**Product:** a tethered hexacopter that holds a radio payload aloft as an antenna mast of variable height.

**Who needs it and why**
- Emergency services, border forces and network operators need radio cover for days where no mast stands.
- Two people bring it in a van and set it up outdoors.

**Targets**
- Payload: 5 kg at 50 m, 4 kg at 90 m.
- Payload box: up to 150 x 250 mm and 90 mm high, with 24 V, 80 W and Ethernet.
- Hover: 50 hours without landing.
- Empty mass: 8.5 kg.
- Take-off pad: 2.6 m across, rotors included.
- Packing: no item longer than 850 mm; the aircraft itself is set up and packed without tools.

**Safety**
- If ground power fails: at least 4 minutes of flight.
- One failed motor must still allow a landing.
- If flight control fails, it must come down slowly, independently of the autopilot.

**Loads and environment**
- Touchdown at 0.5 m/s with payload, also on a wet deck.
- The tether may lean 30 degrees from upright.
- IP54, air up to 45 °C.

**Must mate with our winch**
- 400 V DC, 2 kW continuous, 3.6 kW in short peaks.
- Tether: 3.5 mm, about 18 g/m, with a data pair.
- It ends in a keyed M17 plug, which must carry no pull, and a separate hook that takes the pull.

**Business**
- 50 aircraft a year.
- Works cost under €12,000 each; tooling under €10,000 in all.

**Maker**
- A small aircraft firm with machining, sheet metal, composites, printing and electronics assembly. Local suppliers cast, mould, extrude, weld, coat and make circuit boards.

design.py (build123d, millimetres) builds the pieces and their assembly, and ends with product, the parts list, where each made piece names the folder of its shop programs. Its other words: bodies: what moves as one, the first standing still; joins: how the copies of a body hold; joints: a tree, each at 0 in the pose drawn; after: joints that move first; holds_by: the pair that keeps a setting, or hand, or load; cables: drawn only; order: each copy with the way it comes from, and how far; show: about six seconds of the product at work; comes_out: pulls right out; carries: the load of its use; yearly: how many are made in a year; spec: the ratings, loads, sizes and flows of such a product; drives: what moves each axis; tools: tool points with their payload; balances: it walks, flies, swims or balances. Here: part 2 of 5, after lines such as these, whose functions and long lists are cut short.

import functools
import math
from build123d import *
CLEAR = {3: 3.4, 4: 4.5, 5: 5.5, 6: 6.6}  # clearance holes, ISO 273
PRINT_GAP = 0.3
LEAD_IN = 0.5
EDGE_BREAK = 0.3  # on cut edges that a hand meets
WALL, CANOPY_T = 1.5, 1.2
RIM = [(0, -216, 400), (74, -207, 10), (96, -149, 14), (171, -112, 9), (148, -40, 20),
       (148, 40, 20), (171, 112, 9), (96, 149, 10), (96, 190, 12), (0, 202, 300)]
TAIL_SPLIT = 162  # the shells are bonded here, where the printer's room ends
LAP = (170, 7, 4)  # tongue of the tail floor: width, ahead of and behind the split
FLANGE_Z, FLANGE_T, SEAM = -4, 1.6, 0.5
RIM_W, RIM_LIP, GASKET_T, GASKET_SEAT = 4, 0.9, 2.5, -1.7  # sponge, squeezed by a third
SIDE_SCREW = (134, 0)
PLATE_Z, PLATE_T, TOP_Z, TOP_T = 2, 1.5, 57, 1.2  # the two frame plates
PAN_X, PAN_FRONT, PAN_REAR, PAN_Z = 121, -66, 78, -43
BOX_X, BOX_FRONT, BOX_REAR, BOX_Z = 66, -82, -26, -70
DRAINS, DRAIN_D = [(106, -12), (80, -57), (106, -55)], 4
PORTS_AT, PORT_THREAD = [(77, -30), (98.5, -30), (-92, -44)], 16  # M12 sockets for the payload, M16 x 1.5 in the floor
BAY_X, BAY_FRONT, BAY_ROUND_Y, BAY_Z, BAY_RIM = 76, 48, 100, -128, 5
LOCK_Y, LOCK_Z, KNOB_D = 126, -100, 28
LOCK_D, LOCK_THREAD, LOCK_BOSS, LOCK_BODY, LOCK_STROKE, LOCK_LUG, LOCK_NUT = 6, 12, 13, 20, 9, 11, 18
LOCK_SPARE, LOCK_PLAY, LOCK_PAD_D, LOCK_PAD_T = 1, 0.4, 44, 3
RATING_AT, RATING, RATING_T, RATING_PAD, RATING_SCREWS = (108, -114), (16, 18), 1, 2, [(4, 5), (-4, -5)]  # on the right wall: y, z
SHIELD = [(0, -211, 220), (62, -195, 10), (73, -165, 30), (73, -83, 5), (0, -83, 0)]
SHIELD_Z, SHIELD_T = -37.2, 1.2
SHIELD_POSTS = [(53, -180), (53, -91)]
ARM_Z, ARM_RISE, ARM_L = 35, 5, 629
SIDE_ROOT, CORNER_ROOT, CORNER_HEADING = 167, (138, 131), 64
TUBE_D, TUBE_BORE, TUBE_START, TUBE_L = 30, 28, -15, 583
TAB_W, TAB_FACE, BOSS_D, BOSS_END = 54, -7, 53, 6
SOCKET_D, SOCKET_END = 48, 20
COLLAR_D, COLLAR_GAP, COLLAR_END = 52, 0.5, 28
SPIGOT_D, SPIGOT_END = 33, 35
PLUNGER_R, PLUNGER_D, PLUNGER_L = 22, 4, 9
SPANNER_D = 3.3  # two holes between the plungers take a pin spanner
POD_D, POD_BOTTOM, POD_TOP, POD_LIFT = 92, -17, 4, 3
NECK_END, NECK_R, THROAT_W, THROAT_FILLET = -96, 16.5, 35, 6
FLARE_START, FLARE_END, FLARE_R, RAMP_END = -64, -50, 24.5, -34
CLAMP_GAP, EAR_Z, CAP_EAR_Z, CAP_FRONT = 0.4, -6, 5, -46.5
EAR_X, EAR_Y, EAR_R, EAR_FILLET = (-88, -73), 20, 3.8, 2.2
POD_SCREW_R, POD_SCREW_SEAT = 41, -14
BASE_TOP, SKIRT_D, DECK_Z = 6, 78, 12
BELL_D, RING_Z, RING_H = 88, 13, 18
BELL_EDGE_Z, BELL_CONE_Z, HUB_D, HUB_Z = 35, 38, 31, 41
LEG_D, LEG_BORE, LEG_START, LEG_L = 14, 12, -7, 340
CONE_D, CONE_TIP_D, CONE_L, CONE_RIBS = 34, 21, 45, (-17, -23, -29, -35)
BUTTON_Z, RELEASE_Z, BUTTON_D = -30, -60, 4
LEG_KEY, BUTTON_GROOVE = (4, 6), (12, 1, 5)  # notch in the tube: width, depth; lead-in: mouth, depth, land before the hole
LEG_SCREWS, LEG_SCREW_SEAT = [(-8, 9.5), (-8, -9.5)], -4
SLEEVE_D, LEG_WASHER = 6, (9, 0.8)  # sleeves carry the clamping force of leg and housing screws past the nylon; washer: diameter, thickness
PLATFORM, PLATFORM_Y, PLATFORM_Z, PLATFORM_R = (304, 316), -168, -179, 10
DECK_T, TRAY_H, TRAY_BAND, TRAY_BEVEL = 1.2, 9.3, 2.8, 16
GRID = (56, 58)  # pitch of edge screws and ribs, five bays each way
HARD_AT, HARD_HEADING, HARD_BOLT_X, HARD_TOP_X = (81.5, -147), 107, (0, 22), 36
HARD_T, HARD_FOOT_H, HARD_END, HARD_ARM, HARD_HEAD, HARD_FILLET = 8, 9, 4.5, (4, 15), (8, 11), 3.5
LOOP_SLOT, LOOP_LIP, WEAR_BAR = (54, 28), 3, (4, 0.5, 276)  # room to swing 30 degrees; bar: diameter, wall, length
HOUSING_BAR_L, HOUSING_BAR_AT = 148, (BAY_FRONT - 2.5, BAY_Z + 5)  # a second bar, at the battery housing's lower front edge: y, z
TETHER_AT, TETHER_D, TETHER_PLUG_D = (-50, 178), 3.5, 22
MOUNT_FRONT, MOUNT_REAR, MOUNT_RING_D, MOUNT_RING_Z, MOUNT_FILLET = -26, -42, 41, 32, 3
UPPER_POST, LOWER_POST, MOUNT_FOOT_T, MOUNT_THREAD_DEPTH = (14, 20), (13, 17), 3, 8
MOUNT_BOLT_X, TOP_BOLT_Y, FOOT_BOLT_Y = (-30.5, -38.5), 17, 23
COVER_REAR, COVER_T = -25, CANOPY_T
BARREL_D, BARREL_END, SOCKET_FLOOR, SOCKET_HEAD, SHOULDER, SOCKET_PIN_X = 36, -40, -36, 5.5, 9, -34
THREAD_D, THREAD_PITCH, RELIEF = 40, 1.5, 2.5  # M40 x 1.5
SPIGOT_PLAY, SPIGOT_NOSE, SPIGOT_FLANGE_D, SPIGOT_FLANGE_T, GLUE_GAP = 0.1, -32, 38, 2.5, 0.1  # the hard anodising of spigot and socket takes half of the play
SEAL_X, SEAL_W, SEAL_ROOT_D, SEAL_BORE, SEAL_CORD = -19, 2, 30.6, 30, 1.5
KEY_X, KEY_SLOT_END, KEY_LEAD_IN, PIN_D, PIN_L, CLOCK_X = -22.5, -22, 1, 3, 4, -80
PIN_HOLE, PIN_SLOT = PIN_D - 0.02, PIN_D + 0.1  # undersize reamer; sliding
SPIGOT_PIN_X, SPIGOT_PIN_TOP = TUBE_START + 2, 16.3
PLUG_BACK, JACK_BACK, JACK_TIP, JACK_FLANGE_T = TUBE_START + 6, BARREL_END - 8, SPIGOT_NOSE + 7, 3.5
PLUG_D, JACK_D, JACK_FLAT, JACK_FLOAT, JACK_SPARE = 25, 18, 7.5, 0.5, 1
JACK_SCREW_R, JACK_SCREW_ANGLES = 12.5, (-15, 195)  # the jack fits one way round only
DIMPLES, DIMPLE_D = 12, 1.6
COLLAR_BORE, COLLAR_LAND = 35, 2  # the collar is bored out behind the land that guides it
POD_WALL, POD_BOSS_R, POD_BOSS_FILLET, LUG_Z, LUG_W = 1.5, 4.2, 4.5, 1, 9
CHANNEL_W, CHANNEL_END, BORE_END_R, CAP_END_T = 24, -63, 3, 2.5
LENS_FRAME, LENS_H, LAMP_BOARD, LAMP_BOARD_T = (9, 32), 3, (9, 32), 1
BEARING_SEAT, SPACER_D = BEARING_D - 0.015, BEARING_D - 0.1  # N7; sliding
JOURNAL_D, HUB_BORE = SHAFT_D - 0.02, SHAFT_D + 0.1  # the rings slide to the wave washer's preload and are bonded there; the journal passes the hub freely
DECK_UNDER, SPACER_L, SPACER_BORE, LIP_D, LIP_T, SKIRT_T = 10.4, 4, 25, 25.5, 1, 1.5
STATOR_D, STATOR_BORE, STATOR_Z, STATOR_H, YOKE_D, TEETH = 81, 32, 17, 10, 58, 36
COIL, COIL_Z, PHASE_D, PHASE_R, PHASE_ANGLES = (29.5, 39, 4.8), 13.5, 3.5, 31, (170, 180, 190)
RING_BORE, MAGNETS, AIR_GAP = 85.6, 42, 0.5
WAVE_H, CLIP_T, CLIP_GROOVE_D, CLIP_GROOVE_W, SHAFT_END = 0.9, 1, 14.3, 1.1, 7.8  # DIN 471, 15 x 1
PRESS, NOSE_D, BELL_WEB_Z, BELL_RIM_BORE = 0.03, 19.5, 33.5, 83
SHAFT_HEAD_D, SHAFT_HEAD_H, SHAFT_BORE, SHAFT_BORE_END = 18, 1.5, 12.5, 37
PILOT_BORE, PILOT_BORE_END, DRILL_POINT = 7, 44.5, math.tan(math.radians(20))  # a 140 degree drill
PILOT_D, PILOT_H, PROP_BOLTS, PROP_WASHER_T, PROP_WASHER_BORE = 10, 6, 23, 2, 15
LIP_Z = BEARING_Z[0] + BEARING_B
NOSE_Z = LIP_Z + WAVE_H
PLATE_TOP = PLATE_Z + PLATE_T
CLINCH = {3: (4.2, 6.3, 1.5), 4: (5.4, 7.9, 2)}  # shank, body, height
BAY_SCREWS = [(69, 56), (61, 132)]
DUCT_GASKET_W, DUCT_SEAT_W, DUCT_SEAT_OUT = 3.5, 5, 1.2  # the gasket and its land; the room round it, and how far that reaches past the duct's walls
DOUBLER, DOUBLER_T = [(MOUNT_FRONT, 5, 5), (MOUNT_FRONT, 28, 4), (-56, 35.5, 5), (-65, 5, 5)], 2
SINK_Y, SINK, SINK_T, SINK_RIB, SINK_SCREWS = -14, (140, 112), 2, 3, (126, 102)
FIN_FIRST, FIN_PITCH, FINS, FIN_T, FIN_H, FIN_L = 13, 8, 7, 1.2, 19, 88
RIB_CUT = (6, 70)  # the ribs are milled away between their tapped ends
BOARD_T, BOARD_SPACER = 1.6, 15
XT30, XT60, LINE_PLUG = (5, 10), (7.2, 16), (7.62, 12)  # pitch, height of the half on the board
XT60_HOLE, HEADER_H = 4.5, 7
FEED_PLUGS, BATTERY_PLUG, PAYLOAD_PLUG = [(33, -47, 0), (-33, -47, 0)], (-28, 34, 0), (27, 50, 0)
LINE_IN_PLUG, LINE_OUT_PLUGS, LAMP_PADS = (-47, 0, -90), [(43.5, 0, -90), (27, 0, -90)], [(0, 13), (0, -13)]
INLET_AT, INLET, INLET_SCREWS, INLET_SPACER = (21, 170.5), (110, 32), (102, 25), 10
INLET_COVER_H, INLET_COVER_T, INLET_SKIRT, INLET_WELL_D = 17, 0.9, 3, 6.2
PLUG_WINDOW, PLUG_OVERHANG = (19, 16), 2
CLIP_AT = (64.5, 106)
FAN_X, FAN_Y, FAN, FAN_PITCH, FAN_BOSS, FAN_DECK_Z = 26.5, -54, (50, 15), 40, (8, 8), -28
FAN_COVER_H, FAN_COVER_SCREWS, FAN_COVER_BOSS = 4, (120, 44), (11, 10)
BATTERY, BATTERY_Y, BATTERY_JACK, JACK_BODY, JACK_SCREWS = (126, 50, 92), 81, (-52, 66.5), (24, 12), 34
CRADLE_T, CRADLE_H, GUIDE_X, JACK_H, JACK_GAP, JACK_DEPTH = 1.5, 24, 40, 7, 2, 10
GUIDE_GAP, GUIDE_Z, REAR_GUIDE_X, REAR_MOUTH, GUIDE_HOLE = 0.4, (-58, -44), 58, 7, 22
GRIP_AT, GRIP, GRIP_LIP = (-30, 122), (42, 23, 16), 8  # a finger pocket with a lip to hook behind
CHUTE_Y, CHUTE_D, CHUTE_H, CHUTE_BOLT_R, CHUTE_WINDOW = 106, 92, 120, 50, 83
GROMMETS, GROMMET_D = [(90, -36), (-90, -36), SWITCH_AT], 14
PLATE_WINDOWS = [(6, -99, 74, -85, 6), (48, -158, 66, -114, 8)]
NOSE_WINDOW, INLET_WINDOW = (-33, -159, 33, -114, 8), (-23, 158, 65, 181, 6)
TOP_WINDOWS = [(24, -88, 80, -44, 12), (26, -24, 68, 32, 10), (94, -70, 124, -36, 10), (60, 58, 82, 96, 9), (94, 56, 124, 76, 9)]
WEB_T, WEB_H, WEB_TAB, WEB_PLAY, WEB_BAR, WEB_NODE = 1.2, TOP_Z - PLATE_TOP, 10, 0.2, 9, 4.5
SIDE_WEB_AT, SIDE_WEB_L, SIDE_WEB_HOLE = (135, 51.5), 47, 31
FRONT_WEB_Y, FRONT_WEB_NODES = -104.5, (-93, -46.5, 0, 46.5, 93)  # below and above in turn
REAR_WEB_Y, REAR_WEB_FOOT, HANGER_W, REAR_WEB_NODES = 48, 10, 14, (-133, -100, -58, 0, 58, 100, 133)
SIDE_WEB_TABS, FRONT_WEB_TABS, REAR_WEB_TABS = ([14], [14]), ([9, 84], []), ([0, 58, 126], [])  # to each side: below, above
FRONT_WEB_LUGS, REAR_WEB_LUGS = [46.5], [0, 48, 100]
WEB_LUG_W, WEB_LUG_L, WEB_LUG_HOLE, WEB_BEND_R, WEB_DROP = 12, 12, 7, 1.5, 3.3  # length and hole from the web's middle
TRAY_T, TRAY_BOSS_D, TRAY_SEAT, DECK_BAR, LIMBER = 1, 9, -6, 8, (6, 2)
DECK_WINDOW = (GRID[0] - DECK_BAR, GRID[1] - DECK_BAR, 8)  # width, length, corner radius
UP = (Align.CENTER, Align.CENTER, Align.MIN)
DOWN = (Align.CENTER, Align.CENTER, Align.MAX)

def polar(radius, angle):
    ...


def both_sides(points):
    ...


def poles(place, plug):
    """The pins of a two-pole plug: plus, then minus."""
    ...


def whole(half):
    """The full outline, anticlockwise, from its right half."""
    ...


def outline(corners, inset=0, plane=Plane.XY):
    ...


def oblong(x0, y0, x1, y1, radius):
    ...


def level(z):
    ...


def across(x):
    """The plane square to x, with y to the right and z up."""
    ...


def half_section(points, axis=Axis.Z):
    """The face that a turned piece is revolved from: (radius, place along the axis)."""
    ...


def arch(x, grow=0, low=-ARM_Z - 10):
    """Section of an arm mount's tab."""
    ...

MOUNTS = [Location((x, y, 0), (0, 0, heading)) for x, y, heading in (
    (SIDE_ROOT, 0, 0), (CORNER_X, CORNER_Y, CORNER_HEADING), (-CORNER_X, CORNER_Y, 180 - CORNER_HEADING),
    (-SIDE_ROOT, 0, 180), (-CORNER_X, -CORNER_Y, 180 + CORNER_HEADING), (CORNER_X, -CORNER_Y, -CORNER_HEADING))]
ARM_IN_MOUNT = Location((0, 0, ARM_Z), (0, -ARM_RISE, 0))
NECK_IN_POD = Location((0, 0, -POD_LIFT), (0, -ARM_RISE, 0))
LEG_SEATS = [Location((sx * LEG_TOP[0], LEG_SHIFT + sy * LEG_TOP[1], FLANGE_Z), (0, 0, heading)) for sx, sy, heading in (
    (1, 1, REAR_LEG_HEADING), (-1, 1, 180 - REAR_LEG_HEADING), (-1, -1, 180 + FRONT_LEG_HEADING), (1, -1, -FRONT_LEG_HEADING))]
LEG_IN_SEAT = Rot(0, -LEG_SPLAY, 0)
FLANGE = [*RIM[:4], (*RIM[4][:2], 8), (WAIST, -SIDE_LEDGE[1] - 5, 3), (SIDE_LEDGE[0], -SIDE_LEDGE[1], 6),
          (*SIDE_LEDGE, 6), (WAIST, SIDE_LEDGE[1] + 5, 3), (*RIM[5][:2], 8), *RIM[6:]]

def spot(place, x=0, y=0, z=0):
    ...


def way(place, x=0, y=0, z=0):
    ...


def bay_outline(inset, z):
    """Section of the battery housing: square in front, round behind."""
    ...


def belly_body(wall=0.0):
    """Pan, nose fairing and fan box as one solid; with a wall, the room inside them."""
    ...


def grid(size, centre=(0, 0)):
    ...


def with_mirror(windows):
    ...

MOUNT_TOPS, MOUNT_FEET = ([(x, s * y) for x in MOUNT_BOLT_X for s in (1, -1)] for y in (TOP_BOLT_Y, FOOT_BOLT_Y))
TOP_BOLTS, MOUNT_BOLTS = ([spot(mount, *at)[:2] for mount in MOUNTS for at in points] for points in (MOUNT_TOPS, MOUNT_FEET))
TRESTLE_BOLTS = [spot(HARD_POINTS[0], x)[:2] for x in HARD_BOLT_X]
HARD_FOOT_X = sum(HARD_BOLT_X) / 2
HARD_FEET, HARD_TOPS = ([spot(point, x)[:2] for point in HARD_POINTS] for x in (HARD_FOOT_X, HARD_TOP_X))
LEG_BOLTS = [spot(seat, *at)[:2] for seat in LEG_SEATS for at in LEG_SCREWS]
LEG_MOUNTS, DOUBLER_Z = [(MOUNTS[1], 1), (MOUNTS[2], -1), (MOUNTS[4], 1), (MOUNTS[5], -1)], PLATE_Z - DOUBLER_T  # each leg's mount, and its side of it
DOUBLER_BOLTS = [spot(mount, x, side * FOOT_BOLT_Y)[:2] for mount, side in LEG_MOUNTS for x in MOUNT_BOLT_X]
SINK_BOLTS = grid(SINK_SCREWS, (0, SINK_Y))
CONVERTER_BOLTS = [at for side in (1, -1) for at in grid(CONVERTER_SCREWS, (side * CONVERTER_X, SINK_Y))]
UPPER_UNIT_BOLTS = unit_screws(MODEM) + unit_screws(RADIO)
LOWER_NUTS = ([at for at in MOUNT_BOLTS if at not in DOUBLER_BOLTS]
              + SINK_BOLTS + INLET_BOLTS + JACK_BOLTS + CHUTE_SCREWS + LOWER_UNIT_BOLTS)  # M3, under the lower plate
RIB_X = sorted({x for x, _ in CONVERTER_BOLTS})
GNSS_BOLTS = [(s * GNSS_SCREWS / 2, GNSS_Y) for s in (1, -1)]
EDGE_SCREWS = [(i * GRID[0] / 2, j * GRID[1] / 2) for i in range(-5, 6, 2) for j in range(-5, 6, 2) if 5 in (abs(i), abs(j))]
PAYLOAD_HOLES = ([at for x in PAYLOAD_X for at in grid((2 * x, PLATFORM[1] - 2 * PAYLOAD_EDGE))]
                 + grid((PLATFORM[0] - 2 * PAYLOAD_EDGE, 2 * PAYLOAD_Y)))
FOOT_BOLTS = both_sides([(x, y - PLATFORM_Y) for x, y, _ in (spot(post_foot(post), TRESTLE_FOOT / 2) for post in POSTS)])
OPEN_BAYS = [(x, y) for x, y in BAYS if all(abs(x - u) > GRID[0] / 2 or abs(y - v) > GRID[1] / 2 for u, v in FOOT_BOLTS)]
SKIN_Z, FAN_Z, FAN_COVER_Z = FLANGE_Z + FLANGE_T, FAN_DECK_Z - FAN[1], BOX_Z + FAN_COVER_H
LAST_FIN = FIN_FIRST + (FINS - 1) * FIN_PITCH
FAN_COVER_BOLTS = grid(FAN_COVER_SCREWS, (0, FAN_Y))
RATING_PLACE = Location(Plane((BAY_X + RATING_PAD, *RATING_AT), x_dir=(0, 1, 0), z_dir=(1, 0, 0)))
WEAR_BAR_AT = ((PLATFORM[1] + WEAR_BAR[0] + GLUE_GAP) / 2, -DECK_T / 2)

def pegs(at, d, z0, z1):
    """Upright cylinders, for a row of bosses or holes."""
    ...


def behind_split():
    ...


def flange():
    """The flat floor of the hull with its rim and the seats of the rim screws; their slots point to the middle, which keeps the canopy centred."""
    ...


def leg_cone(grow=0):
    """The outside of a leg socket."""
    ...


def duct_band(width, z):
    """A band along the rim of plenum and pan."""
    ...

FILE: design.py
def make_fan_cover():
    """The floor of the fan box; both fans come out through it."""
    with BuildPart() as cover:
        add(belly_body())
        add(belly_body(WALL), mode=Mode.SUBTRACT)
        split(bisect_by=level(FAN_COVER_Z), keep=Keep.BOTTOM)
        add(pegs(FAN_COVER_BOLTS, FAN_COVER_BOSS[0], BOX_Z + WALL, FAN_COVER_Z))
        add(pegs([(-FAN_X, BOX_REAR - 6)], DRAIN_D, BOX_Z, BOX_Z + WALL), mode=Mode.SUBTRACT)  # drain
        with Locations([Location((*at, BOX_Z), (180, 0, 0)) for at in FAN_COVER_BOLTS]):
            CounterBoreHole(CLEAR[3] / 2, 3.1, FAN_COVER_H - WALL, depth=FAN_COVER_H)
    return cover.part


def make_tail_floor():
    with BuildPart() as floor:
        add(flange())
        add(behind_split(), mode=Mode.INTERSECT)
        extrude(outline(oblong(-LAP[0] / 2, TAIL_SPLIT - LAP[1], LAP[0] / 2, TAIL_SPLIT + LAP[2], 2), 0, level(SKIN_Z)), amount=WALL)
        add(pegs([TETHER_AT], PORT_THREAD + 6, SKIN_Z, PLATE_Z))  # the tether's socket is clamped to the frame through this boss
        add(pegs([TETHER_AT], PORT_THREAD + PRINT_GAP, FLANGE_Z, PLATE_Z), mode=Mode.SUBTRACT)
    return floor.part


def make_hull_gasket():
    with BuildPart() as gasket:
        extrude(outline(whole(FLANGE), RIM_LIP + PRINT_GAP), amount=GASKET_T)
        extrude(outline(whole(RIM), RIM_W), amount=GASKET_T, mode=Mode.SUBTRACT)
    return gasket.part


def make_duct_gasket():
    """Stuck under the lower plate and squeezed by a third, it keeps the fans' wet air out of the bay"""
    with BuildPart() as gasket:
        extrude(duct_band(DUCT_GASKET_W, 0), amount=GASKET_T, dir=(0, 0, 1))
        add(pegs(SINK_BOLTS[1::2], CLINCH[3][1] + 0.5, 0, GASKET_T), mode=Mode.SUBTRACT)
    return gasket.part


def housing_ribs():
    """Guides that lead the pack from anywhere in the mouth to its jack, and the pad and rib behind the latch."""
    (low, high), mouth, rim = GUIDE_Z, BAY_Z + 2 + PRINT_GAP, BAY_RIM - 0.5
    side, front, rear = BATTERY[0] / 2, BATTERY_Y - BATTERY[1] / 2, BATTERY_Y + BATTERY[1] / 2
    guides = [guide for s in (1, -1) for guide in (((s * side, BATTERY_Y), 90 - 90 * s, BAY_X - rim - side),
                                                   ((s * GUIDE_X, front), -90, front - BAY_FRONT - rim), ((s * REAR_GUIDE_X, rear), 90, REAR_MOUTH))]
    with BuildPart() as ribs:
        with Locations(Location((BAY_X, LOCK_Y, LOCK_Z), (0, -90, 0))):
            Cylinder(LOCK_PAD_D / 2, BAY_X / 2, align=UP)
        extrude(bay_outline(LOCK_PAD_T, BAY_Z), amount=-BAY_Z, dir=(0, 0, 1), mode=Mode.SUBTRACT)
        with Locations((BAY_X, LOCK_Y, FLANGE_Z)):
            Box(LOCK_BOSS - 0.5, LOCK_PAD_T, FLANGE_Z - mouth, align=(Align.MAX, Align.CENTER, Align.MAX))
        for at, heading, play in guides:
            with BuildSketch(Plane(Location((*at, 0), (0, 0, heading)) * Rot(90, 0, 0))):
                Polygon((GUIDE_GAP, high), (GUIDE_GAP, low), (play, mouth), (BAY_X, mouth), (BAY_X, high), align=None)
                if heading == 90:  # the lower hole passes the latch nut
                    with Locations([(LOCK_Y - rear, z) for z in (LOCK_Z, LOCK_Z + 1.5 * GUIDE_HOLE)]):
                        Circle(GUIDE_HOLE / 2, mode=Mode.SUBTRACT)
            extrude(amount=CANOPY_T / 2, both=True)
        extrude(bay_outline(CANOPY_T / 2, BAY_Z), amount=-BAY_Z, dir=(0, 0, 1), mode=Mode.INTERSECT)
    return ribs.part


def make_battery_housing():
    with BuildPart() as room:
        extrude(bay_outline(CANOPY_T, BAY_Z + 2), amount=FLANGE_Z - BAY_Z, dir=(0, 0, 1))
        fillet(room.edges().group_by(Axis.Z)[0], 2.5)
    with BuildPart() as housing:
        extrude(bay_outline(0, BAY_Z), amount=FLANGE_Z - BAY_Z, dir=(0, 0, 1))
        fillet(housing.edges().group_by(Axis.Z)[0], 4)
        add(room.part, mode=Mode.SUBTRACT)
        extrude(bay_outline(BAY_RIM - 0.5, BAY_Z), amount=2 + PRINT_GAP, dir=(0, 0, 1), mode=Mode.SUBTRACT)
        add(housing_ribs())
        add(pegs(both_sides(BAY_SCREWS), 12.5, FLANGE_Z - 10, FLANGE_Z))
        add(pegs(both_sides(BAY_SCREWS), 4, FLANGE_Z - 7, FLANGE_Z), mode=Mode.SUBTRACT)
        with Locations(Location((BAY_X, LOCK_Y, LOCK_Z), (0, -90, 0))):
            Cylinder(LOCK_THREAD / 2 + 2.5, LOCK_BOSS, align=UP)
            Cylinder(LOCK_THREAD / 2 + 0.1, LOCK_BODY, align=UP, mode=Mode.SUBTRACT)
        with BuildSketch(across(BAY_X - LOCK_BOSS)):  # a nest for the latch nut
            with Locations((LOCK_Y, LOCK_Z)):
                RegularPolygon(LOCK_NUT / 2 + 2, 6, major_radius=False)
                Circle(LOCK_THREAD / 2 + 0.1, mode=Mode.SUBTRACT)
        extrude(amount=1.5)
        with BuildSketch(across(BAY_X - LOCK_BOSS)):
            with Locations((LOCK_Y, LOCK_Z)):
                RegularPolygon(LOCK_NUT / 2 + 2, 6, major_radius=False)
                RegularPolygon(LOCK_NUT / 2 + 0.2, 6, major_radius=False, mode=Mode.SUBTRACT)
        extrude(amount=-4)
        with Locations((0, BAY_FRONT + 0.5, HOUSING_BAR_AT[1])):  # the housing bar's bed, open below
            Box(HOUSING_BAR_L + 4, WEAR_BAR[0] + 0.5, WEAR_BAR[0], align=(Align.CENTER, Align.MAX, Align.MIN))
        add(rods([HOUSING_BAR_AT], WEAR_BAR[0] + GLUE_GAP, -(HOUSING_BAR_L + PRINT_GAP) / 2, (HOUSING_BAR_L + PRINT_GAP) / 2), mode=Mode.SUBTRACT)
        with Locations(Location((BAY_X, BAY_FRONT + 10, PAN_Z - 7), (0, 90, 0))):
            Cylinder(DRAIN_D / 2, 6, mode=Mode.SUBTRACT)
        with Locations(RATING_PLACE):
            Box(*RATING, RATING_PAD + BAY_RIM - 0.5, align=DOWN)
            with Locations(RATING_SCREWS):
                Cylinder(0.85, 2 * BAY_RIM, align=DOWN, mode=Mode.SUBTRACT)
    return housing.part


def make_rating_plate():
    with BuildPart() as plate:
        with BuildSketch():
            RectangleRounded(*RATING, 2)
            with Locations(RATING_SCREWS):
                Circle(1.2, mode=Mode.SUBTRACT)
        extrude(amount=RATING_T)
    return plate.part


def make_battery_tray():
    floor = BAY_Z + 2
    with BuildPart() as tray:
        extrude(bay_outline(BAY_RIM - 0.2, BAY_Z), amount=2, dir=(0, 0, 1))
        with BuildSketch(level(floor)):
            with Locations((0, BATTERY_Y)):
                RectangleRounded(*(side + 2 * (PRINT_GAP + CRADLE_T) for side in BATTERY[:2]), 5)
                RectangleRounded(*(side + 2 * PRINT_GAP for side in BATTERY[:2]), 3.5, mode=Mode.SUBTRACT)
        extrude(amount=CRADLE_H)
        with BuildSketch(across(BAY_X - LOCK_BODY - LOCK_SPARE - LOCK_LUG)):
            rear = BATTERY_Y + BATTERY[1] / 2 + 1
            Polygon((rear, floor), (LOCK_Y + 9, floor), (LOCK_Y + 9, LOCK_Z + 5), (LOCK_Y + 5, LOCK_Z + 9), (rear, LOCK_Z + 9), align=None)
            with Locations((LOCK_Y, LOCK_Z)):
                Circle(LOCK_D / 2 + LOCK_PLAY, mode=Mode.SUBTRACT)
        extrude(amount=LOCK_LUG)
        (x, y), (wide, long, deep) = GRIP_AT, GRIP
        pocket = oblong(x - wide / 2, y - long / 2, x + wide / 2, y + long / 2, 5)
        extrude(outline(pocket, -CANOPY_T, level(floor)), amount=deep + CANOPY_T)
        extrude(outline(pocket, 0, level(floor + 1)), amount=deep - 1, mode=Mode.SUBTRACT)
        extrude(outline(oblong(x - wide / 2, y - long / 2 + GRIP_LIP, x + wide / 2, y + long / 2, 5), 0, level(BAY_Z)), amount=deep, mode=Mode.SUBTRACT)
    return tray.part


def frame_side():
    """The right edge of both frame plates, past the three arm mounts."""
    edge, half = COVER_REAR - PRINT_GAP, FOOT_BOLT_Y + 4.5
    inner, outer = (spot(MOUNTS[1], edge, s * half)[:2] for s in (1, -1))
    rear = [(SIDE_ROOT + edge, outer[1] - 20, 10), (*outer, 3), (*inner, 3)]
    return [(x, -y, r) for x, y, r in rear[::-1]] + rear


def tab_places(row):
    return sorted({side * x for x in row for side in (1, -1)})


SIDE_WEBS = [Location(at, 90) for at in grid([2 * side for side in SIDE_WEB_AT])]
FRONT_WEB, REAR_WEB = Location((0, FRONT_WEB_Y), 180), Pos(0, REAR_WEB_Y)  # the lugs point to the middle
WEB_TABS = [(web, SIDE_WEB_TABS) for web in SIDE_WEBS] + [(FRONT_WEB, FRONT_WEB_TABS), (REAR_WEB, REAR_WEB_TABS)]
LOWER_SLOTS, UPPER_SLOTS = ([web * Pos(x, 0) for web, tabs in WEB_TABS for x in tab_places(tabs[edge])] for edge in (0, 1))
WEB_BOLTS = [spot(web, x, -WEB_LUG_HOLE)[:2] for web, lugs in ((FRONT_WEB, FRONT_WEB_LUGS), (REAR_WEB, REAR_WEB_LUGS)) for x in tab_places(lugs)]
WEB_BEND_Y = WEB_H / 2 - WEB_T - WEB_BEND_R


def web_face(length, tabs, windows, lugs=(), hanger=0):
    """A web in the flat, up to where the bends of its lugs begin."""
    with BuildSketch() as web:
        Rectangle(length, WEB_H)
        add(windows, mode=Mode.SUBTRACT)
        if hanger:
            Rectangle(hanger, WEB_H)
        for row, edge, plate in zip(tabs, (-WEB_H / 2, WEB_H / 2), (PLATE_T, TOP_T)):
            for x in tab_places(row):
                with Locations((x, edge)):
                    Rectangle(WEB_TAB, 2 * plate)
        if lugs:
            with Locations((0, WEB_H / 2)):
                Rectangle(length, 2 * WEB_DROP, mode=Mode.SUBTRACT)
            with Locations([(x, WEB_BEND_Y) for x in tab_places(lugs)]):
                Rectangle(WEB_LUG_W, WEB_DROP, align=(Align.CENTER, Align.MAX))
    return web.sketch.face()


def make_web(face, lugs=()):
    with BuildPart() as web:
        extrude(face, amount=WEB_T, dir=(0, 0, 1))
        for x in tab_places(lugs):
            with BuildSketch(across(x)):
                with Locations((WEB_BEND_Y, WEB_T + WEB_BEND_R)):
                    Circle(WEB_BEND_R + WEB_T)
                    Circle(WEB_BEND_R, mode=Mode.SUBTRACT)
                    Rectangle(WEB_LUG_L, WEB_LUG_L, align=(Align.MIN, Align.MAX), mode=Mode.INTERSECT)
                with Locations((WEB_H / 2, WEB_T + WEB_BEND_R)):
                    Rectangle(WEB_T, WEB_LUG_L - WEB_T / 2 - WEB_BEND_R, align=(Align.MAX, Align.MIN))
            extrude(amount=WEB_LUG_W / 2, both=True)
            with Locations(Location((x, WEB_H / 2, WEB_T / 2 + WEB_LUG_HOLE), (90, 0, 0))):
                Cylinder(CLINCH[3][0] / 2, WEB_T, align=UP, mode=Mode.SUBTRACT)
    return web.part


def truss_bays(nodes, foot=0):
    """The windows between the diagonals of a web; with a foot's half width, the lower ones are open below."""
    y, r = WEB_H / 2 - WEB_NODE, WEB_BAR / 2 + 3
    zigzag = [(nodes[0], y, r), *((x, y if k % 2 else -y, r) for k, x in enumerate(nodes)), (nodes[-1], y, r)]
    bays = [zigzag[k:k + 3][::(-1) ** k] for k in range(len(nodes))]
    if foot:
        for k in range(1, len(nodes), 2):
            left, apex, right = nodes[k - 1:k + 2]
            bays[k] = [(left + foot, -WEB_H, 0), (right - foot, -WEB_H, 0), (right - foot, 2 * y * foot / (right - apex) - y, r),
                       (apex, y, r), (left + foot, 2 * y * foot / (apex - left) - y, r)]
    return [outline(bay, WEB_BAR / 2) for bay in bays]


def front_web_face():
    return web_face(2 * FRONT_WEB_NODES[-1], FRONT_WEB_TABS, truss_bays(FRONT_WEB_NODES), FRONT_WEB_LUGS)


def rear_web_face():
    """It stands on five feet, astride regulator, charger and the converters' cables; the hanger in the middle takes the anchor's pull."""
    return web_face(2 * REAR_WEB_NODES[-1], REAR_WEB_TABS, truss_bays(REAR_WEB_NODES, REAR_WEB_FOOT), REAR_WEB_LUGS, HANGER_W)


def make_side_web():
    return make_web(web_face(SIDE_WEB_L, SIDE_WEB_TABS, [Face(Wire.make_circle(SIDE_WEB_HOLE / 2))]))


def make_front_web():
    return make_web(front_web_face(), FRONT_WEB_LUGS)


def make_rear_web():
    return make_web(rear_web_face(), REAR_WEB_LUGS)

def make_lower_plate():
    tail, rear = INLET_AT[0] + INLET[0] / 2 + 1, INLET_AT[1] + INLET[1] / 2 + 2
    side, left_tail = [(52, -168, 8), (90, -153, 6), (90, -126, 6), *frame_side(), (82, 128, 10)], TETHER_AT[0] - PORT_THREAD
    edge = [*side, (tail, 150, 10), (tail, rear, 4), (left_tail, rear, 4), (left_tail, 150, 10), *((-x, y, r) for x, y, r in side[::-1])]
    fins = (FIN_FIRST - 2, SINK_Y - FIN_L / 2 - 1, LAST_FIN + 2, SINK_Y + FIN_L / 2 + 1, 3)
    with BuildPart() as plate:
        with BuildSketch():
            add(outline(edge))
            for window in with_mirror([fins, *PLATE_WINDOWS]) + [oblong(*NOSE_WINDOW), oblong(*INLET_WINDOW)]:
                add(outline(window), mode=Mode.SUBTRACT)
            with Locations(BATTERY_JACK):
                RectangleRounded(JACK_BODY[0] + 1, JACK_BODY[1] + 1, 1, mode=Mode.SUBTRACT)
            with Locations(LOWER_SLOTS):
                Rectangle(WEB_TAB + WEB_PLAY, WEB_T + 2 * WEB_PLAY, mode=Mode.SUBTRACT)
            for at, d in ((LOWER_NUTS, CLINCH[3][0]), (both_sides([SIDE_SCREW]) + LEG_BOLTS + [CLIP_AT], CLINCH[4][0]),
                          (both_sides(TRESTLE_BOLTS), CLEAR[5]), (both_sides(BAY_SCREWS) + HARD_FEET + DOUBLER_BOLTS, CLEAR[3]), ([(0, 0)], CLEAR[6]),
                          (GROMMETS, GROMMET_D), ([TETHER_AT], PORT_THREAD + PRINT_GAP), ([(0, CHUTE_Y)], CHUTE_WINDOW)):
                with Locations(at):
                    Circle(d / 2, mode=Mode.SUBTRACT)
        extrude(amount=PLATE_T)
    return plate.part


def make_leg_doubler():
    """Bonded under the lower plate, it hands a leg's root moment to the arm mount. Its slots suit a front and a rear leg"""
    rear, front = (LEG_MOUNTS[k][0].inverse() * LEG_SEATS[k] for k in (0, 2))
    with BuildPart() as doubler:
        with BuildSketch():
            add(outline(DOUBLER))
            with Locations([(x, FOOT_BOLT_Y) for x in MOUNT_BOLT_X]):
                Circle(CLINCH[3][0] / 2, mode=Mode.SUBTRACT)
            for at in LEG_SCREWS:
                SlotArc(Edge.make_line(spot(rear, *at)[:2], spot(front, *at)[:2]), CLEAR[4], mode=Mode.SUBTRACT)
        extrude(amount=DOUBLER_T)
    return doubler.part


def make_upper_plate():
    side, notch = frame_side(), CHUTE_D / 2 + 4
    right = [*side, (notch, side[-1][1] - 12, 6), (notch, CHUTE_Y - notch, 30)]
    with BuildPart() as plate:
        with BuildSketch():
            add(outline(right + [(-x, y, r) for x, y, r in right[::-1]]))
            for window in with_mirror(TOP_WINDOWS):
                add(outline(window), mode=Mode.SUBTRACT)
            with Locations(UPPER_SLOTS):
                Rectangle(WEB_TAB + WEB_PLAY, WEB_T + 2 * WEB_PLAY, mode=Mode.SUBTRACT)
            for at, d in ((TOP_BOLTS + WEB_BOLTS + GNSS_BOLTS, CLEAR[3]), (HARD_TOPS, CLEAR[4]), (UPPER_UNIT_BOLTS, CLINCH[3][0])):
                with Locations(at):
                    Circle(d / 2, mode=Mode.SUBTRACT)
        extrude(amount=TOP_T)
    return plate.part


def hard_point_face():
    """A foot over the trestle's two bolts, and an arm that leans back to the upper plate: along, up."""
    front, rear, shelf, neck = -HARD_END, HARD_BOLT_X[1] + HARD_END, PLATE_TOP + HARD_FOOT_H, TOP_Z - HARD_HEAD[1]
    head = (HARD_TOP_X - HARD_HEAD[0] / 2, HARD_TOP_X + HARD_HEAD[0] / 2)
    return outline([(front, PLATE_TOP, 0), (rear, PLATE_TOP, 0), (rear, shelf, 2), (HARD_ARM[1], shelf, HARD_FILLET), (head[1], neck, HARD_FILLET),
                    (head[1], TOP_Z, 0), (head[0], TOP_Z, 0), (head[0], neck + HARD_FILLET, HARD_FILLET), (HARD_ARM[0], shelf, HARD_FILLET), (front, shelf, 2)])


def make_hard_point():
    """Turns the 9 N m at a trestle's root into 170 N along each frame plate"""
    with BuildPart() as point:
        extrude(Plane.XZ * hard_point_face(), amount=HARD_T / 2, both=True)
        add(pegs([(x, 0) for x in HARD_BOLT_X], 5, PLATE_TOP, PLATE_TOP + HARD_FOOT_H + 3), mode=Mode.SUBTRACT)
        for x, d, core, face, way_in in ((HARD_FOOT_X, 3, 2.5, PLATE_TOP, 1), (HARD_TOP_X, 4, 3.3, TOP_Z, -1)):
            for size, depth in ((d, MOUNT_THREAD_DEPTH), (core, MOUNT_THREAD_DEPTH + 1.5)):
                add(pegs([(x, 0)], size, *sorted((face, face + way_in * depth))), mode=Mode.SUBTRACT)
    return point.part


def sink_section():
    """Corners of the extruded heat sink: across, up. The fins hang below its base."""
    def root(x):  # the base is thicker between the fins where it is tapped
        return -SINK_RIB if any(abs(x - rib) < FIN_PITCH / 4 for rib in RIB_X) else 0

    half, points = SINK[0] / 2, []
    for x in sorted(s * (FIN_FIRST + k * FIN_PITCH) for k in range(FINS) for s in (1, -1)):
        points += [(x - FIN_T / 2, root(x - FIN_PITCH / 2)), (x - FIN_T / 2, -FIN_H), (x + FIN_T / 2, -FIN_H), (x + FIN_T / 2, root(x + FIN_PITCH / 2))]
    return [(-half, 0), *points, (half, 0), (half, SINK_T), (-half, SINK_T)]


def make_heat_sink():
    with BuildPart() as sink:
        with BuildSketch(Plane.XZ):
            Polygon(*sink_section(), align=None)
        extrude(amount=SINK[1] / 2, both=True)
        with Locations([(0, s * (FIN_L / 2 + 10), 0) for s in (1, -1)]):
            Box(SINK[0], 20, FIN_H, align=DOWN, mode=Mode.SUBTRACT)
        with BuildSketch():
            with Locations([(x, 0) for x in RIB_X]):
                SlotOverall(*RIB_CUT[::-1], rotation=90)
        extrude(amount=-SINK_RIB, mode=Mode.SUBTRACT)
        add(pegs(grid(SINK_SCREWS), CLEAR[3], 0, SINK_T), mode=Mode.SUBTRACT)
        add(pegs([(x, y - SINK_Y) for x, y in CONVERTER_BOLTS], 3, -SINK_RIB, SINK_T), mode=Mode.SUBTRACT)
        add(pegs([(0, -SINK_Y)], CLEAR[6], 0, SINK_T), mode=Mode.SUBTRACT)
    return sink.part


def make_interface_plate():
    with BuildPart() as plate:
        extrude(outline(whole(SHIELD)), amount=SHIELD_T)
        add(pegs(both_sides(SHIELD_POSTS), CLEAR[3], 0, SHIELD_T), mode=Mode.SUBTRACT)
    return plate.part


def board_blank(size, thickness, holes=(), pins=()):
    """A bare board with its M3 holes, and the holes for the pins of its XT60 plugs."""
    with BuildPart() as board:
        with BuildSketch():
            Rectangle(*size)
            for at, d in ((holes, 3.2), (pins, XT60_HOLE)):
                if at:
                    with Locations(at):
                        Circle(d / 2, mode=Mode.SUBTRACT)
        extrude(amount=thickness)
    return board.part


def make_power_board():
    return board_blank(SINK, BOARD_T, grid(SINK_SCREWS), [pin for place in (*FEED_PLUGS, BATTERY_PLUG) for pin in poles(place, XT60)])


def make_inlet_board():
    return board_blank(INLET, BOARD_T, grid(INLET_SCREWS))


def make_inlet_cover():
    """Keeps fingers and loose leads from the 400 V parts; z = 0 is the board's underside."""
    top, t, room, screws = BOARD_T + INLET_COVER_H, INLET_COVER_T, [side + 2 * PRINT_GAP for side in INLET], grid(INLET_SCREWS)
    with BuildPart() as cover:
        with BuildSketch(level(-INLET_SKIRT)):
            RectangleRounded(*(side + 2 * t for side in room), t)
        extrude(amount=INLET_SKIRT + top + t)
        with Locations((0, 0, top)):
            Box(*room, INLET_SKIRT + top, align=DOWN, mode=Mode.SUBTRACT)
            with Locations([(x + PLUG_OVERHANG, y) for x, y, _ in (LINE_IN_PLUG, *LINE_OUT_PLUGS)]):
                Box(*PLUG_WINDOW, t, align=UP, mode=Mode.SUBTRACT)
        add(pegs(screws, INLET_WELL_D + 2 * t + PRINT_GAP, BOARD_T, top))
        add(pegs(screws, INLET_WELL_D, BOARD_T + t, top + t), mode=Mode.SUBTRACT)
        add(pegs(screws, CLEAR[3], BOARD_T, top), mode=Mode.SUBTRACT)
    return cover.part


def make_lamp_board():
    return board_blank(LAMP_BOARD, LAMP_BOARD_T)


def tray_body(wall=0.0):
    top, low = -DECK_T + bool(wall), -DECK_T - TRAY_H + wall
    with BuildPart() as body:
        loft([outline(oblong(-PLATFORM[0] / 2 + inset, -PLATFORM[1] / 2 + inset, PLATFORM[0] / 2 - inset, PLATFORM[1] / 2 - inset, PLATFORM_R), 0, level(z))
              for inset, z in ((wall, top), (wall, -DECK_T - TRAY_BAND + wall * 0.7), (TRAY_BEVEL + wall * 0.2, low))], ruled=True)
    return body.part


def make_platform_tray():
    low, top = -DECK_T - TRAY_H, -DECK_T
    with BuildPart() as ribs:
        with Locations((0, 0, low)):
            with GridLocations(GRID[0], 0, 4, 1):
                Box(TRAY_T, PLATFORM[1], TRAY_H, align=UP)
            with GridLocations(0, GRID[1], 1, 4):
                Box(PLATFORM[0], TRAY_T, TRAY_H, align=UP)
        with Locations((0, 0, low + TRAY_T)):  # limber holes join the cells
            with GridLocations(GRID[0], 0, 5, 1):
                Box(LIMBER[0], 4 * GRID[1], 2 * LIMBER[1], mode=Mode.SUBTRACT)
            with GridLocations(0, GRID[1], 1, 5):
                Box(4 * GRID[0], LIMBER[0], 2 * LIMBER[1], mode=Mode.SUBTRACT)
        add(pegs(EDGE_SCREWS, TRAY_BOSS_D, low, top) + pegs(PAYLOAD_HOLES, TRAY_BOSS_D + 2, low, top) + pegs(FOOT_BOLTS, 14, low, top))
        with BuildSketch(level(low + TRAY_T)):  # a gutter drains them through the counterbores of the edge screws
            Rectangle(5 * GRID[0] - 2, 5 * GRID[1] - 2)
            Rectangle(5 * GRID[0] - 2 * LIMBER[0], 5 * GRID[1] - 2 * LIMBER[0], mode=Mode.SUBTRACT)
        extrude(amount=LIMBER[1], mode=Mode.SUBTRACT)
        add(tray_body(TRAY_T / 2), mode=Mode.INTERSECT)
    with BuildPart() as tray:
        add(tray_body())
        add(tray_body(TRAY_T), mode=Mode.SUBTRACT)
        add(ribs.part)
        add(pegs(EDGE_SCREWS, CLEAR[3], low, top), mode=Mode.SUBTRACT)
        add(pegs(EDGE_SCREWS, 6.4, low, TRAY_SEAT), mode=Mode.SUBTRACT)
        add(pegs(PAYLOAD_HOLES, CLEAR[4], low, top), mode=Mode.SUBTRACT)
        add(pegs(PAYLOAD_HOLES, 8, low, top - TRAY_BAND + 0.3), mode=Mode.SUBTRACT)
        add(pegs(FOOT_BOLTS, 5, top - 7.5, top), mode=Mode.SUBTRACT)
        with Locations((0, WEAR_BAR_AT[0], top)):  # the wear bar's bed
            Box(WEAR_BAR[2] + 4, WEAR_BAR[0] + 1, TRAY_BAND - 0.4, align=DOWN)
        add(rods([WEAR_BAR_AT], WEAR_BAR[0] + GLUE_GAP, -(WEAR_BAR[2] + PRINT_GAP) / 2, (WEAR_BAR[2] + PRINT_GAP) / 2), mode=Mode.SUBTRACT)
    return tray.part


def make_wear_bar(length=WEAR_BAR[2]):
    """The tether's loop rides on it when the wind leans the tether toward the nose"""
    d, wall, _ = WEAR_BAR
    return turned([(d / 2 - wall, -length / 2), (d / 2, -length / 2), (d / 2, length / 2), (d / 2 - wall, length / 2)], Axis.X)


def make_housing_bar():
    """The loop rides on this one when the tether leans toward the tail"""
    return make_wear_bar(HOUSING_BAR_L)


def make_platform_deck():
    with BuildPart() as deck:
        with BuildSketch():
            RectangleRounded(*PLATFORM, PLATFORM_R)
            with Locations(OPEN_BAYS):
                RectangleRounded(*DECK_WINDOW, mode=Mode.SUBTRACT)
        extrude(amount=DECK_T)
        chamfer(deck.faces().sort_by(Axis.Z)[-1].edges(), EDGE_BREAK)
        add(pegs(PAYLOAD_HOLES + FOOT_BOLTS, CLEAR[4], 0, DECK_T) + pegs(EDGE_SCREWS, CLINCH[3][0], 0, DECK_T), mode=Mode.SUBTRACT)
    return deck.part


def make_leg_socket():
    """Screwed on from below. A key stops a leg that is turned, and a V-mouthed groove leads its button to the hole."""
    taper, bore, (mouth, deep, land) = (CONE_D - CONE_TIP_D) / 2 / CONE_L, (LEG_D + PRINT_GAP) / 2, BUTTON_GROOVE
    half = BUTTON_D / 2 + 0.2
    with BuildPart() as groove:
        with BuildSketch(Plane.YZ):
            side = [(mouth / 2, -CONE_L), (half, mouth / 2 - CONE_L), (half, BUTTON_Z - land)]
            Polygon(*side, *((-y, z) for y, z in side[::-1]), align=None)
        extrude(amount=CONE_D)
        Cylinder(bore + deep, CONE_L, align=DOWN, mode=Mode.INTERSECT)
    with BuildPart() as socket:
        add(leg_cone())
        with Locations(LEG_IN_SEAT * Pos(0, 0, -CONE_L)):
            Cylinder(bore, CONE_L + LEG_START, align=UP, mode=Mode.SUBTRACT)
            Cone(LEG_D / 2 + 1.1, bore, 1, align=UP, mode=Mode.SUBTRACT)
        add(LEG_IN_SEAT * groove.part, mode=Mode.SUBTRACT)
        with Locations(LEG_IN_SEAT * Pos(bore, 0, LEG_START)):
            Box(4, LEG_KEY[0] - 2 * PRINT_GAP, LEG_KEY[1] - LEAD_IN, align=DOWN)
        for z in CONE_RIBS:
            with Locations(LEG_IN_SEAT * Pos(0, 0, z)):
                Torus(CONE_D / 2 + z * taper + 0.3, 0.8, mode=Mode.SUBTRACT)
        with Locations(LEG_IN_SEAT * Location((0, 0, BUTTON_Z), (0, 90, 0))):
            Cylinder(half, CONE_D, align=UP, mode=Mode.SUBTRACT)
        add(pegs(LEG_SCREWS, SLEEVE_D + GLUE_GAP, LEG_SCREW_SEAT, 0), mode=Mode.SUBTRACT)
        add(pegs(LEG_SCREWS, LEG_WASHER[0] + PRINT_GAP, -CONE_L, LEG_SCREW_SEAT), mode=Mode.SUBTRACT)
    return socket.part


def turned(profile, axis=Axis.Z):
    with BuildPart() as piece:
        revolve(half_section(profile, axis), axis)
    return piece.part


def rods(at, d, x0, x1):
    """Cylinders along x, at (y, z)."""
    return [Solid.make_cylinder(d / 2, x1 - x0, Plane((x0, y, z), z_dir=(1, 0, 0))) for y, z in at]


def ring_of(radius, count, first=45):
    return [polar(radius, first + 360 * k / count) for k in range(count)]


JACK_HOLES, POD_SCREWS, PROP_SCREWS = [polar(JACK_SCREW_R, angle) for angle in JACK_SCREW_ANGLES], ring_of(POD_SCREW_R, 4), ring_of(PROP_BOLTS / 2, 4)
PLUNGERS, EAR_SCREWS = ring_of(PLUNGER_R, 2, 0), [(x, s * EAR_Y) for x in EAR_X for s in (1, -1)]
SPANNER_HOLES = ring_of(PLUNGER_R, 2, 90)
PHASES = [polar(PHASE_R, angle) for angle in PHASE_ANGLES]
POD_FLOOR, TUBE_END = POD_BOTTOM + POD_WALL, TUBE_START + TUBE_L - ARM_L
COLLAR_NOSE, COLLAR_SEAT = SHOULDER + SPIGOT_FLANGE_T, SOCKET_END + COLLAR_GAP

# Half sections of the turned pieces, (radius, place along the axis)
SOCKET_OUTSIDE = [(BARREL_D / 2 - LEAD_IN, BARREL_END), (BARREL_D / 2, BARREL_END + LEAD_IN), (BARREL_D / 2, SOCKET_HEAD), (SOCKET_D / 2 - LEAD_IN, SOCKET_HEAD),
                  (SOCKET_D / 2, SOCKET_HEAD + LEAD_IN), (SOCKET_D / 2, SOCKET_END - LEAD_IN), (SOCKET_D / 2 - LEAD_IN, SOCKET_END)]
SOCKET_INSIDE = [(THREAD_D / 2 + 0.2, SOCKET_END), (THREAD_D / 2, SOCKET_END - 0.2), (THREAD_D / 2, SHOULDER + RELIEF), (THREAD_D / 2 + 0.2, SHOULDER + RELIEF),
                 (THREAD_D / 2 + 0.2, SHOULDER), (SPIGOT_D / 2 + LEAD_IN, SHOULDER), (SPIGOT_D / 2, SHOULDER - 3 * LEAD_IN), (SPIGOT_D / 2, SOCKET_FLOOR),
                 (JACK_D / 2 + JACK_FLOAT, SOCKET_FLOOR), (JACK_D / 2 + JACK_FLOAT, BARREL_END)]
SPIGOT_R = (SPIGOT_D - SPIGOT_PLAY) / 2
SPIGOT_TAIL = [(SPIGOT_R - LEAD_IN, SPIGOT_NOSE), (SPIGOT_R, SPIGOT_NOSE + 2 * LEAD_IN), (SPIGOT_R, SHOULDER), (SPIGOT_FLANGE_D / 2, SHOULDER)]
SPIGOT_HEAD = [(SPIGOT_FLANGE_D / 2, COLLAR_NOSE), (SPIGOT_R, COLLAR_NOSE), (SPIGOT_R, SPIGOT_END - LEAD_IN), (SPIGOT_R - LEAD_IN, SPIGOT_END)]
SPIGOT_INSIDE = [(TUBE_D / 2 + GLUE_GAP + 0.3, SPIGOT_END), (TUBE_D / 2 + GLUE_GAP, SPIGOT_END - LEAD_IN), (TUBE_D / 2 + GLUE_GAP, TUBE_START),
                 (PLUG_D / 2, TUBE_START), (PLUG_D / 2, SPIGOT_NOSE)]
COLLAR_OUTSIDE = [(THREAD_D / 2 - 1, COLLAR_NOSE), (THREAD_D / 2, COLLAR_NOSE + 1), (THREAD_D / 2, COLLAR_SEAT), (COLLAR_D / 2 - LEAD_IN, COLLAR_SEAT),
                  (COLLAR_D / 2, COLLAR_SEAT + LEAD_IN), (COLLAR_D / 2, COLLAR_END - 1), (COLLAR_D / 2 - 1, COLLAR_END)]
COLLAR_RELIEF_D = THREAD_D - 2.2
COLLAR_INSIDE = [(SPIGOT_D / 2 + 2.4, COLLAR_END), (SPIGOT_D / 2 + 1.9, COLLAR_END - LEAD_IN), (SPIGOT_D / 2 + 1.9, COLLAR_END - 4),
                 (COLLAR_BORE / 2, COLLAR_END - 5), (COLLAR_BORE / 2, COLLAR_NOSE + COLLAR_LAND + 1),
                 (SPIGOT_D / 2 + 0.1, COLLAR_NOSE + COLLAR_LAND), (SPIGOT_D / 2 + 0.1, COLLAR_NOSE)]
PILOT_R = POD_D / 2 - POD_WALL - 0.05
BASE_BELOW = [(PILOT_R - LEAD_IN, LUG_Z), (PILOT_R, LUG_Z + LEAD_IN), (PILOT_R, POD_TOP), (POD_D / 2, POD_TOP)]
BASE_ABOVE = [(POD_D / 2, BASE_TOP - LEAD_IN), (POD_D / 2 - LEAD_IN, BASE_TOP), (SKIRT_D / 2, BASE_TOP), (SKIRT_D / 2, DECK_Z), (STATOR_BORE / 2 + 1.5, DECK_Z),
              (STATOR_BORE / 2 + 1.5, STATOR_Z), (STATOR_BORE / 2 - 0.03, STATOR_Z), (STATOR_BORE / 2 - 0.03, LIP_Z + LIP_T - LEAD_IN),
              (STATOR_BORE / 2 - 0.03 - LEAD_IN, LIP_Z + LIP_T)]
BASE_INSIDE = [(LIP_D / 2, LIP_Z + LIP_T), (LIP_D / 2, LIP_Z), (BEARING_SEAT / 2, LIP_Z), (BEARING_SEAT / 2, DECK_UNDER + LEAD_IN),
               (BEARING_SEAT / 2 + LEAD_IN, DECK_UNDER), (SKIRT_D / 2 - SKIRT_T, DECK_UNDER), (SKIRT_D / 2 - SKIRT_T, LUG_Z)]
BELL_BELOW = [(RING_BORE / 2 - 0.35, NOSE_Z), (RING_BORE / 2 - 0.05, NOSE_Z + 0.3), (RING_BORE / 2 - 0.05, RING_Z + RING_H), (BELL_D / 2, RING_Z + RING_H)]
BELL_ABOVE = [(BELL_D / 2, BELL_EDGE_Z - 1), (BELL_D / 2 - 1, BELL_EDGE_Z), (HUB_D / 2, BELL_CONE_Z), (HUB_D / 2, HUB_Z - LEAD_IN), (HUB_D / 2 - LEAD_IN, HUB_Z)]
HEAD_Z = HUB_Z - SHAFT_HEAD_H
BELL_INSIDE = [(SHAFT_HEAD_D / 2 + 0.1, HUB_Z), (SHAFT_HEAD_D / 2 + 0.1, HEAD_Z), (HUB_BORE / 2 + LEAD_IN, HEAD_Z),
               (HUB_BORE / 2, HEAD_Z - LEAD_IN), (HUB_BORE / 2, NOSE_Z)]
SHAFT_BELOW = [(JOURNAL_D / 2 - LEAD_IN, SHAFT_END), (JOURNAL_D / 2, SHAFT_END + LEAD_IN), (JOURNAL_D / 2, NOSE_Z),
               ((HUB_BORE + PRESS) / 2, NOSE_Z + 1), ((HUB_BORE + PRESS) / 2, HEAD_Z), (SHAFT_HEAD_D / 2, HEAD_Z)]
SHAFT_ABOVE = [(SHAFT_HEAD_D / 2, HUB_Z - 0.1), (PILOT_D / 2 - 0.03, HUB_Z - 0.1), (PILOT_D / 2 - 0.03, HUB_Z + PILOT_H - LEAD_IN),
               (PILOT_D / 2 - 0.03 - LEAD_IN, HUB_Z + PILOT_H)]
SHAFT_INSIDE = [(0, PILOT_BORE_END + PILOT_BORE / 2 * DRILL_POINT), (PILOT_BORE / 2, PILOT_BORE_END),
                (PILOT_BORE / 2, SHAFT_BORE_END + (SHAFT_BORE - PILOT_BORE) / 2 * DRILL_POINT), (SHAFT_BORE / 2, SHAFT_BORE_END), (SHAFT_BORE / 2, SHAFT_END)]


def mount_section():
    """A ring on four posts; the lower ones have feet."""
    with BuildSketch() as section:
        with Locations((0, MOUNT_RING_Z)):
            Circle(MOUNT_RING_D / 2)
            Rectangle(2 * UPPER_POST[1], 2 * MOUNT_RING_D, mode=Mode.INTERSECT)
        for (y0, y1), z0, z1 in ((UPPER_POST, MOUNT_RING_Z, TOP_Z), (LOWER_POST, PLATE_TOP, MOUNT_RING_Z),
                                 ((LOWER_POST[0], TAB_W / 2), PLATE_TOP, PLATE_TOP + MOUNT_FOOT_T)):
            with Locations(both_sides([((y0 + y1) / 2, (z0 + z1) / 2)])):
                Rectangle(y1 - y0, z1 - z0)
        fillet([v for v in section.vertices() if abs(v.X) < UPPER_POST[1] - 1 and PLATE_TOP + 1 < v.Y < TOP_Z - 1], MOUNT_FILLET)
    return section.sketch.face()


def make_arm_mount():
    """Takes the arm's 35 N m from the bonded socket to both plates, metal on metal, at 55 MPa in its posts."""
    with BuildPart() as mount:
        extrude(across(MOUNT_REAR) * mount_section(), amount=MOUNT_FRONT - MOUNT_REAR, dir=(1, 0, 0))
        for cut in (rods([(0, 0)], BARREL_D + GLUE_GAP, BARREL_END, 0) + rods([(0, 0)], SPIGOT_D, JACK_BACK, 0)
                    + pegs([(SOCKET_PIN_X, 0)], PIN_HOLE, 0, MOUNT_RING_D)):
            add(ARM_IN_MOUNT * cut, mode=Mode.SUBTRACT)
        add(pegs(MOUNT_FEET, CLEAR[3], PLATE_TOP, PLATE_TOP + MOUNT_FOOT_T + 1), mode=Mode.SUBTRACT)
        add(pegs(MOUNT_TOPS, 3, TOP_Z - MOUNT_THREAD_DEPTH, TOP_Z), mode=Mode.SUBTRACT)
        add(pegs(MOUNT_TOPS, 2.5, TOP_Z - MOUNT_THREAD_DEPTH - 1, TOP_Z), mode=Mode.SUBTRACT)
    return mount.part


def make_mount_cover():
    """The grey tab that closes the hull's arch round a socket; it carries no load."""
    depth = TAB_FACE - COVER_REAR + 5
    with BuildPart() as cover:
        extrude(ARM_IN_MOUNT * arch(TAB_FACE), amount=depth, dir=way(ARM_IN_MOUNT, -1))
        extrude(ARM_IN_MOUNT * arch(TAB_FACE - COVER_T, -COVER_T), amount=depth, dir=way(ARM_IN_MOUNT, -1), mode=Mode.SUBTRACT)
        with Locations((COVER_REAR, 0, 0)):
            Box(40, 80, 80, align=(Align.MIN, Align.CENTER, Align.MIN), mode=Mode.INTERSECT)
        add([ARM_IN_MOUNT * rod for rod in rods([(0, 0)], BOSS_D, TAB_FACE - 1, BOSS_END)])
        lip = SOCKET_HEAD - GLUE_GAP  # it is bedded on the back of the socket's head
        for d, start, end in ((BOSS_D - 2 * COVER_T, COVER_REAR, lip - COVER_T), (BARREL_D + 2 * PRINT_GAP, lip - COVER_T, lip), (SOCKET_D + PRINT_GAP, lip, BOSS_END)):
            add([ARM_IN_MOUNT * rod for rod in rods([(0, 0)], d, start, end)], mode=Mode.SUBTRACT)
    return cover.part


def make_arm_socket():
    with BuildPart() as socket:
        revolve(half_section(SOCKET_OUTSIDE + SOCKET_INSIDE, Axis.X), Axis.X)
        add(rods(JACK_HOLES, 3, BARREL_END, SOCKET_FLOOR), mode=Mode.SUBTRACT)
        add(pegs([(SOCKET_PIN_X, 0)], PIN_SLOT, -BARREL_D, BARREL_D), mode=Mode.SUBTRACT)  # the mount's pin holds the key above or below
        add(pegs([(KEY_X, 0)], PIN_HOLE, 0, BARREL_D), mode=Mode.SUBTRACT)
        with Locations([Location((SOCKET_END, y, z), (0, -90, 0)) for y, z in ring_of(PLUNGER_R, DIMPLES, 0)]):
            Cone(DIMPLE_D / 2, 0, DIMPLE_D / 2, align=UP, mode=Mode.SUBTRACT)
    return socket.part


def make_arm_spigot():
    with BuildPart() as spigot:
        revolve(half_section(SPIGOT_TAIL + SPIGOT_HEAD + SPIGOT_INSIDE, Axis.X), Axis.X)
        revolve(half_section([(SEAL_ROOT_D / 2, SEAL_X), (SPIGOT_D, SEAL_X), (SPIGOT_D, SEAL_X + SEAL_W), (SEAL_ROOT_D / 2, SEAL_X + SEAL_W)], Axis.X),
                Axis.X, mode=Mode.SUBTRACT)
        with BuildSketch(level(BARREL_D / 2 - PIN_L - LEAD_IN)):
            with Locations((KEY_SLOT_END - 5, 0)):
                SlotCenterToCenter(10, PIN_SLOT)
            mouth = [(SPIGOT_NOSE, -PIN_SLOT / 2 - KEY_LEAD_IN), (SPIGOT_NOSE + KEY_LEAD_IN, -PIN_SLOT / 2)]
            Polygon(*mouth, *((x, -y) for x, y in mouth[::-1]), align=None)
        extrude(amount=PIN_L, mode=Mode.SUBTRACT)
        add(pegs([(SPIGOT_PIN_X, 0)], PIN_HOLE, 0, SPIGOT_D), mode=Mode.SUBTRACT)  # one pin clocks tube and plug to the key
    return spigot.part


def make_arm_collar():
    with BuildPart() as collar:
        revolve(half_section(COLLAR_OUTSIDE + COLLAR_INSIDE, Axis.X), Axis.X)
        revolve(half_section([(COLLAR_RELIEF_D / 2, COLLAR_SEAT - RELIEF), (THREAD_D, COLLAR_SEAT - RELIEF), (THREAD_D, COLLAR_SEAT),
                              (COLLAR_RELIEF_D / 2, COLLAR_SEAT)], Axis.X), Axis.X, mode=Mode.SUBTRACT)
        add(rods(PLUNGERS, PLUNGER_D, COLLAR_SEAT, COLLAR_END) + rods(SPANNER_HOLES, SPANNER_D, COLLAR_SEAT, COLLAR_END), mode=Mode.SUBTRACT)
    return collar.part

def neck_plan(front=None):
    """Plan of the pod with its neck and ears; with front, that of the clamp cap."""
    shift = 0 if front else spot(NECK_IN_POD, EAR_X[0], 0, EAR_Z / 2)[0] - EAR_X[0]
    with BuildSketch() as plan:
        with Locations((NECK_END + shift, 0)):
            Rectangle((front or 0) - NECK_END, THROAT_W, align=(Align.MIN, Align.CENTER))
        if not front:
            Circle(POD_D / 2)
            fillet([v for v in plan.vertices() if FLARE_START < v.X < 0], THROAT_FILLET)
        with Locations([(x + shift, 0) for x in EAR_X]):
            SlotCenterToCenter(2 * EAR_Y, 2 * EAR_R, rotation=90)
        fillet([v for v in plan.vertices() if NECK_END + 2 < v.X < FLARE_START and abs(abs(v.Y) - THROAT_W / 2) < 0.01], EAR_FILLET)
    return plan.sketch.face()


def tube_bed(end):
    """The room of the tube in pod and cap; the ball cutter rounds its end."""
    with BuildPart() as bed:
        add(rods([(0, 0)], TUBE_D, NECK_END - 10, end))
        fillet(bed.edges().group_by(Axis.X)[-1], BORE_END_R)
    return bed.part


def pod_bowl():
    """Plan of the pod's pocket, round its four bosses."""
    with BuildSketch() as bowl:
        Circle(POD_D / 2 - POD_WALL - POD_BOSS_FILLET)
        with Locations(POD_SCREWS):
            Circle(POD_BOSS_R + POD_BOSS_FILLET, mode=Mode.SUBTRACT)
        offset(amount=POD_BOSS_FILLET, kind=Kind.ARC)
    return bowl.sketch.face()


def ramp():
    """Ends of the slope that leads from the neck up to the pod's underside: x, z."""
    return spot(NECK_IN_POD, FLARE_START, 0, -NECK_R - LEAD_IN)[::2], (RAMP_END, POD_BOTTOM)
